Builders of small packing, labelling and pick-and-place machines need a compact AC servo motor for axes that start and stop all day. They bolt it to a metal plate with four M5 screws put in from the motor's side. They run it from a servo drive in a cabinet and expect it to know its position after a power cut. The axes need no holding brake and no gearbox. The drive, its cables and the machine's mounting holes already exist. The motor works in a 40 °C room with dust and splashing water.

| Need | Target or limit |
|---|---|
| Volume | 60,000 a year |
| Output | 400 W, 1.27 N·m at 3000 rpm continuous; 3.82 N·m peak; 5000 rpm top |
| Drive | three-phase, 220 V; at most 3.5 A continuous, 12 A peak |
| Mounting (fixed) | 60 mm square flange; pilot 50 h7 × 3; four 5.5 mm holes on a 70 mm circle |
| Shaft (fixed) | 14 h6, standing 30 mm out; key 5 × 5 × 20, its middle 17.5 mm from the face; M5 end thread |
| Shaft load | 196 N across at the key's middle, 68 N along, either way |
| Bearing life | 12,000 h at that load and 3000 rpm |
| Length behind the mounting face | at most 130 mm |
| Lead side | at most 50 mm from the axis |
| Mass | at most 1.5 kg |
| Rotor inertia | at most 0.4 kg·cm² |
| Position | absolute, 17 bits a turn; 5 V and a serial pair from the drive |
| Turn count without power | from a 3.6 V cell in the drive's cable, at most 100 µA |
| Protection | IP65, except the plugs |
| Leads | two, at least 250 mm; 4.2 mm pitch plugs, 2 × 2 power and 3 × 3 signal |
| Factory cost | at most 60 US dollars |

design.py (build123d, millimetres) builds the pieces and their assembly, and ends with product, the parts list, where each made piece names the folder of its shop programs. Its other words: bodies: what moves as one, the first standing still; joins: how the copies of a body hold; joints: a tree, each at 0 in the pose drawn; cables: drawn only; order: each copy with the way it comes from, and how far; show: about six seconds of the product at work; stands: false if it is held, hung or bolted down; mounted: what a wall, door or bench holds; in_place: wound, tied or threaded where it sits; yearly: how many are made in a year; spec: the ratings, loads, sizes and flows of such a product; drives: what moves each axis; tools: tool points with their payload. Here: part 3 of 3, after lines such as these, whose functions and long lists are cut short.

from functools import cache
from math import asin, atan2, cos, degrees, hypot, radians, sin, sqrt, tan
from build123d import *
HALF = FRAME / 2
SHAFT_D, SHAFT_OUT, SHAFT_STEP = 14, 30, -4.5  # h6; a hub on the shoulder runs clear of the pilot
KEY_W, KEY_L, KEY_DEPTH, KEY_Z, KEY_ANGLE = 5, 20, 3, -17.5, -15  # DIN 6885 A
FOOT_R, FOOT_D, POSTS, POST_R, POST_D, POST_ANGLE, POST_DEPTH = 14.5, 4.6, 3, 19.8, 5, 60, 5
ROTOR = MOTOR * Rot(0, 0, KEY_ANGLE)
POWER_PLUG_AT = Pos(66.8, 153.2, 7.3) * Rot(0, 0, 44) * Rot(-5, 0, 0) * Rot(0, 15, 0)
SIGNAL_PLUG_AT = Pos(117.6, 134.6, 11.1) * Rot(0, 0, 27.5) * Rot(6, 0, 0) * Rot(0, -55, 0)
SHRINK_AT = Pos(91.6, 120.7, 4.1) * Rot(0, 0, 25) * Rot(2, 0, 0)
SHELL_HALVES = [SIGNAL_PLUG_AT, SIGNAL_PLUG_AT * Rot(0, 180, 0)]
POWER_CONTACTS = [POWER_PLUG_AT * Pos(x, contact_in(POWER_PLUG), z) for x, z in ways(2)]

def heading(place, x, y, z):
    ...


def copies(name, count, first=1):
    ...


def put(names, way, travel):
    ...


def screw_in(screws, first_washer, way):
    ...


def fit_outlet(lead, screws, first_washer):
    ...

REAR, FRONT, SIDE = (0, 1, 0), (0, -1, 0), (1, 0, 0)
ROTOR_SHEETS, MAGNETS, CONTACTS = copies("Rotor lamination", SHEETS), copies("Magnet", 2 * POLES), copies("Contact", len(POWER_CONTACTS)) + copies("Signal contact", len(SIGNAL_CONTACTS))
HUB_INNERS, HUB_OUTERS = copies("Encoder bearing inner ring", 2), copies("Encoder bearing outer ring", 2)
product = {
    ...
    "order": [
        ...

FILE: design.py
        {"group": "spindle", "steps": [
            put("Encoder hub-1", REAR, 0), put([HUB_INNERS[1], HUB_OUTERS[1]], FRONT, 15), put("Encoder shim-1", FRONT, 15), put("Encoder wave washer-1", FRONT, 15),
            put([HUB_INNERS[0], HUB_OUTERS[0]], FRONT, 15)]},  # the inner rings are held against shim and shoulder until their bond has set
        {"group": "encoder", "steps": [
            put("Encoder body-1", REAR, 0), put(copies("Board dowel", 2), REAR, 8), put("Emitter-1", FRONT, 12), put("@spindle", REAR, 20), put("Code disc-1", REAR, 10),
            put("Spring plate-1", FRONT, 10), put(copies("Plate screw", 2), FRONT, 12),
            put("@read head", REAR, 12), put(copies("Board screw", POSTS), REAR, 12)]},  # then run against a master, and its errors stored in the controller
        put("@encoder", REAR, 20), *screw_in(["Hub screw-1"], 20, REAR), put(copies("Wing screw", 2), REAR, 30),
        {"group": "cap with lead", "steps": [put("Encoder cap-1", REAR, 0), put("Encoder gasket-1", SIDE, 20), *fit_outlet("Encoder", 2, 17)]},
        put("Board plug-1", SIDE, 15), put("@cap with lead", REAR, 35),
        *screw_in(copies("Cap screw", 4), 9, REAR),
        put("Shaft seal-1", FRONT, 35), put("Key-1", heading(ROTOR, 1, 0, 0), 10), put("Shipping sleeve-1", FRONT, 35), put("Rating label-1", (-1, 0, 0), 10),
        put("Power plug-1", heading(POWER_PLUG_AT, 0, 1, 0), 20), put(CONTACTS[:len(POWER_CONTACTS)], heading(POWER_PLUG_AT, 0, -1, 0), 17),
        put("Shrink sleeve-1", heading(SHRINK_AT, 0, -1, 0), 35),  # threaded on before the contacts, slid up and shrunk here; it is drawn shrunk
        put("Encoder plug-1", heading(SIGNAL_PLUG_AT, 0, 1, 0), 20), put(CONTACTS[len(POWER_CONTACTS):], heading(SIGNAL_PLUG_AT, 0, -1, 0), 23),
        *[put(f"Backshell half-{k + 1}", heading(place, 0, 0, 1), 12) for k, place in enumerate(SHELL_HALVES)],
        *[put(f"Backshell nut-{k + 1}", heading(place, 0, 0, 1), 8) for k, place in enumerate(SHELL_HALVES)],
        *[put(f"Backshell screw-{k + 1}", heading(place, 0, 0, 1), 12) for k, place in enumerate(SHELL_HALVES)],
    ],
    "show": [{"move": {"shaft": 90}, "seconds": 0.7}, {"move": {"shaft": 180}, "seconds": 0.7}, {"move": {"shaft": 270}, "seconds": 0.7},
             {"move": {"shaft": 1080}, "seconds": 2, "steady": True}, {"move": {"shaft": 0}, "seconds": 2}],
    "stands": False,
    "mounted": ["Front flange-1"],
    "spec": {
        "grams": 1300,  # an estimate for this frame and length
        "volts": 220, "watts": 400, "ip": 65,  # watts at the shaft; IP65 holds for the motor, not for its two plugs
        "mates": [["Front flange-1", "PCD 70"], ["Shaft-1", "M5"]],
        "loads": [{"on": "Shaft-1", "newtons": 196, "way": [0, 0, -1], "at": [0, KEY_Z, HALF]}, {"on": "Shaft-1", "newtons": 68, "way": list(REAR), "at": [0, -SHAFT_OUT, HALF]},
                  {"joint": "shaft", "newton_metres": 3.82}],
    },
}
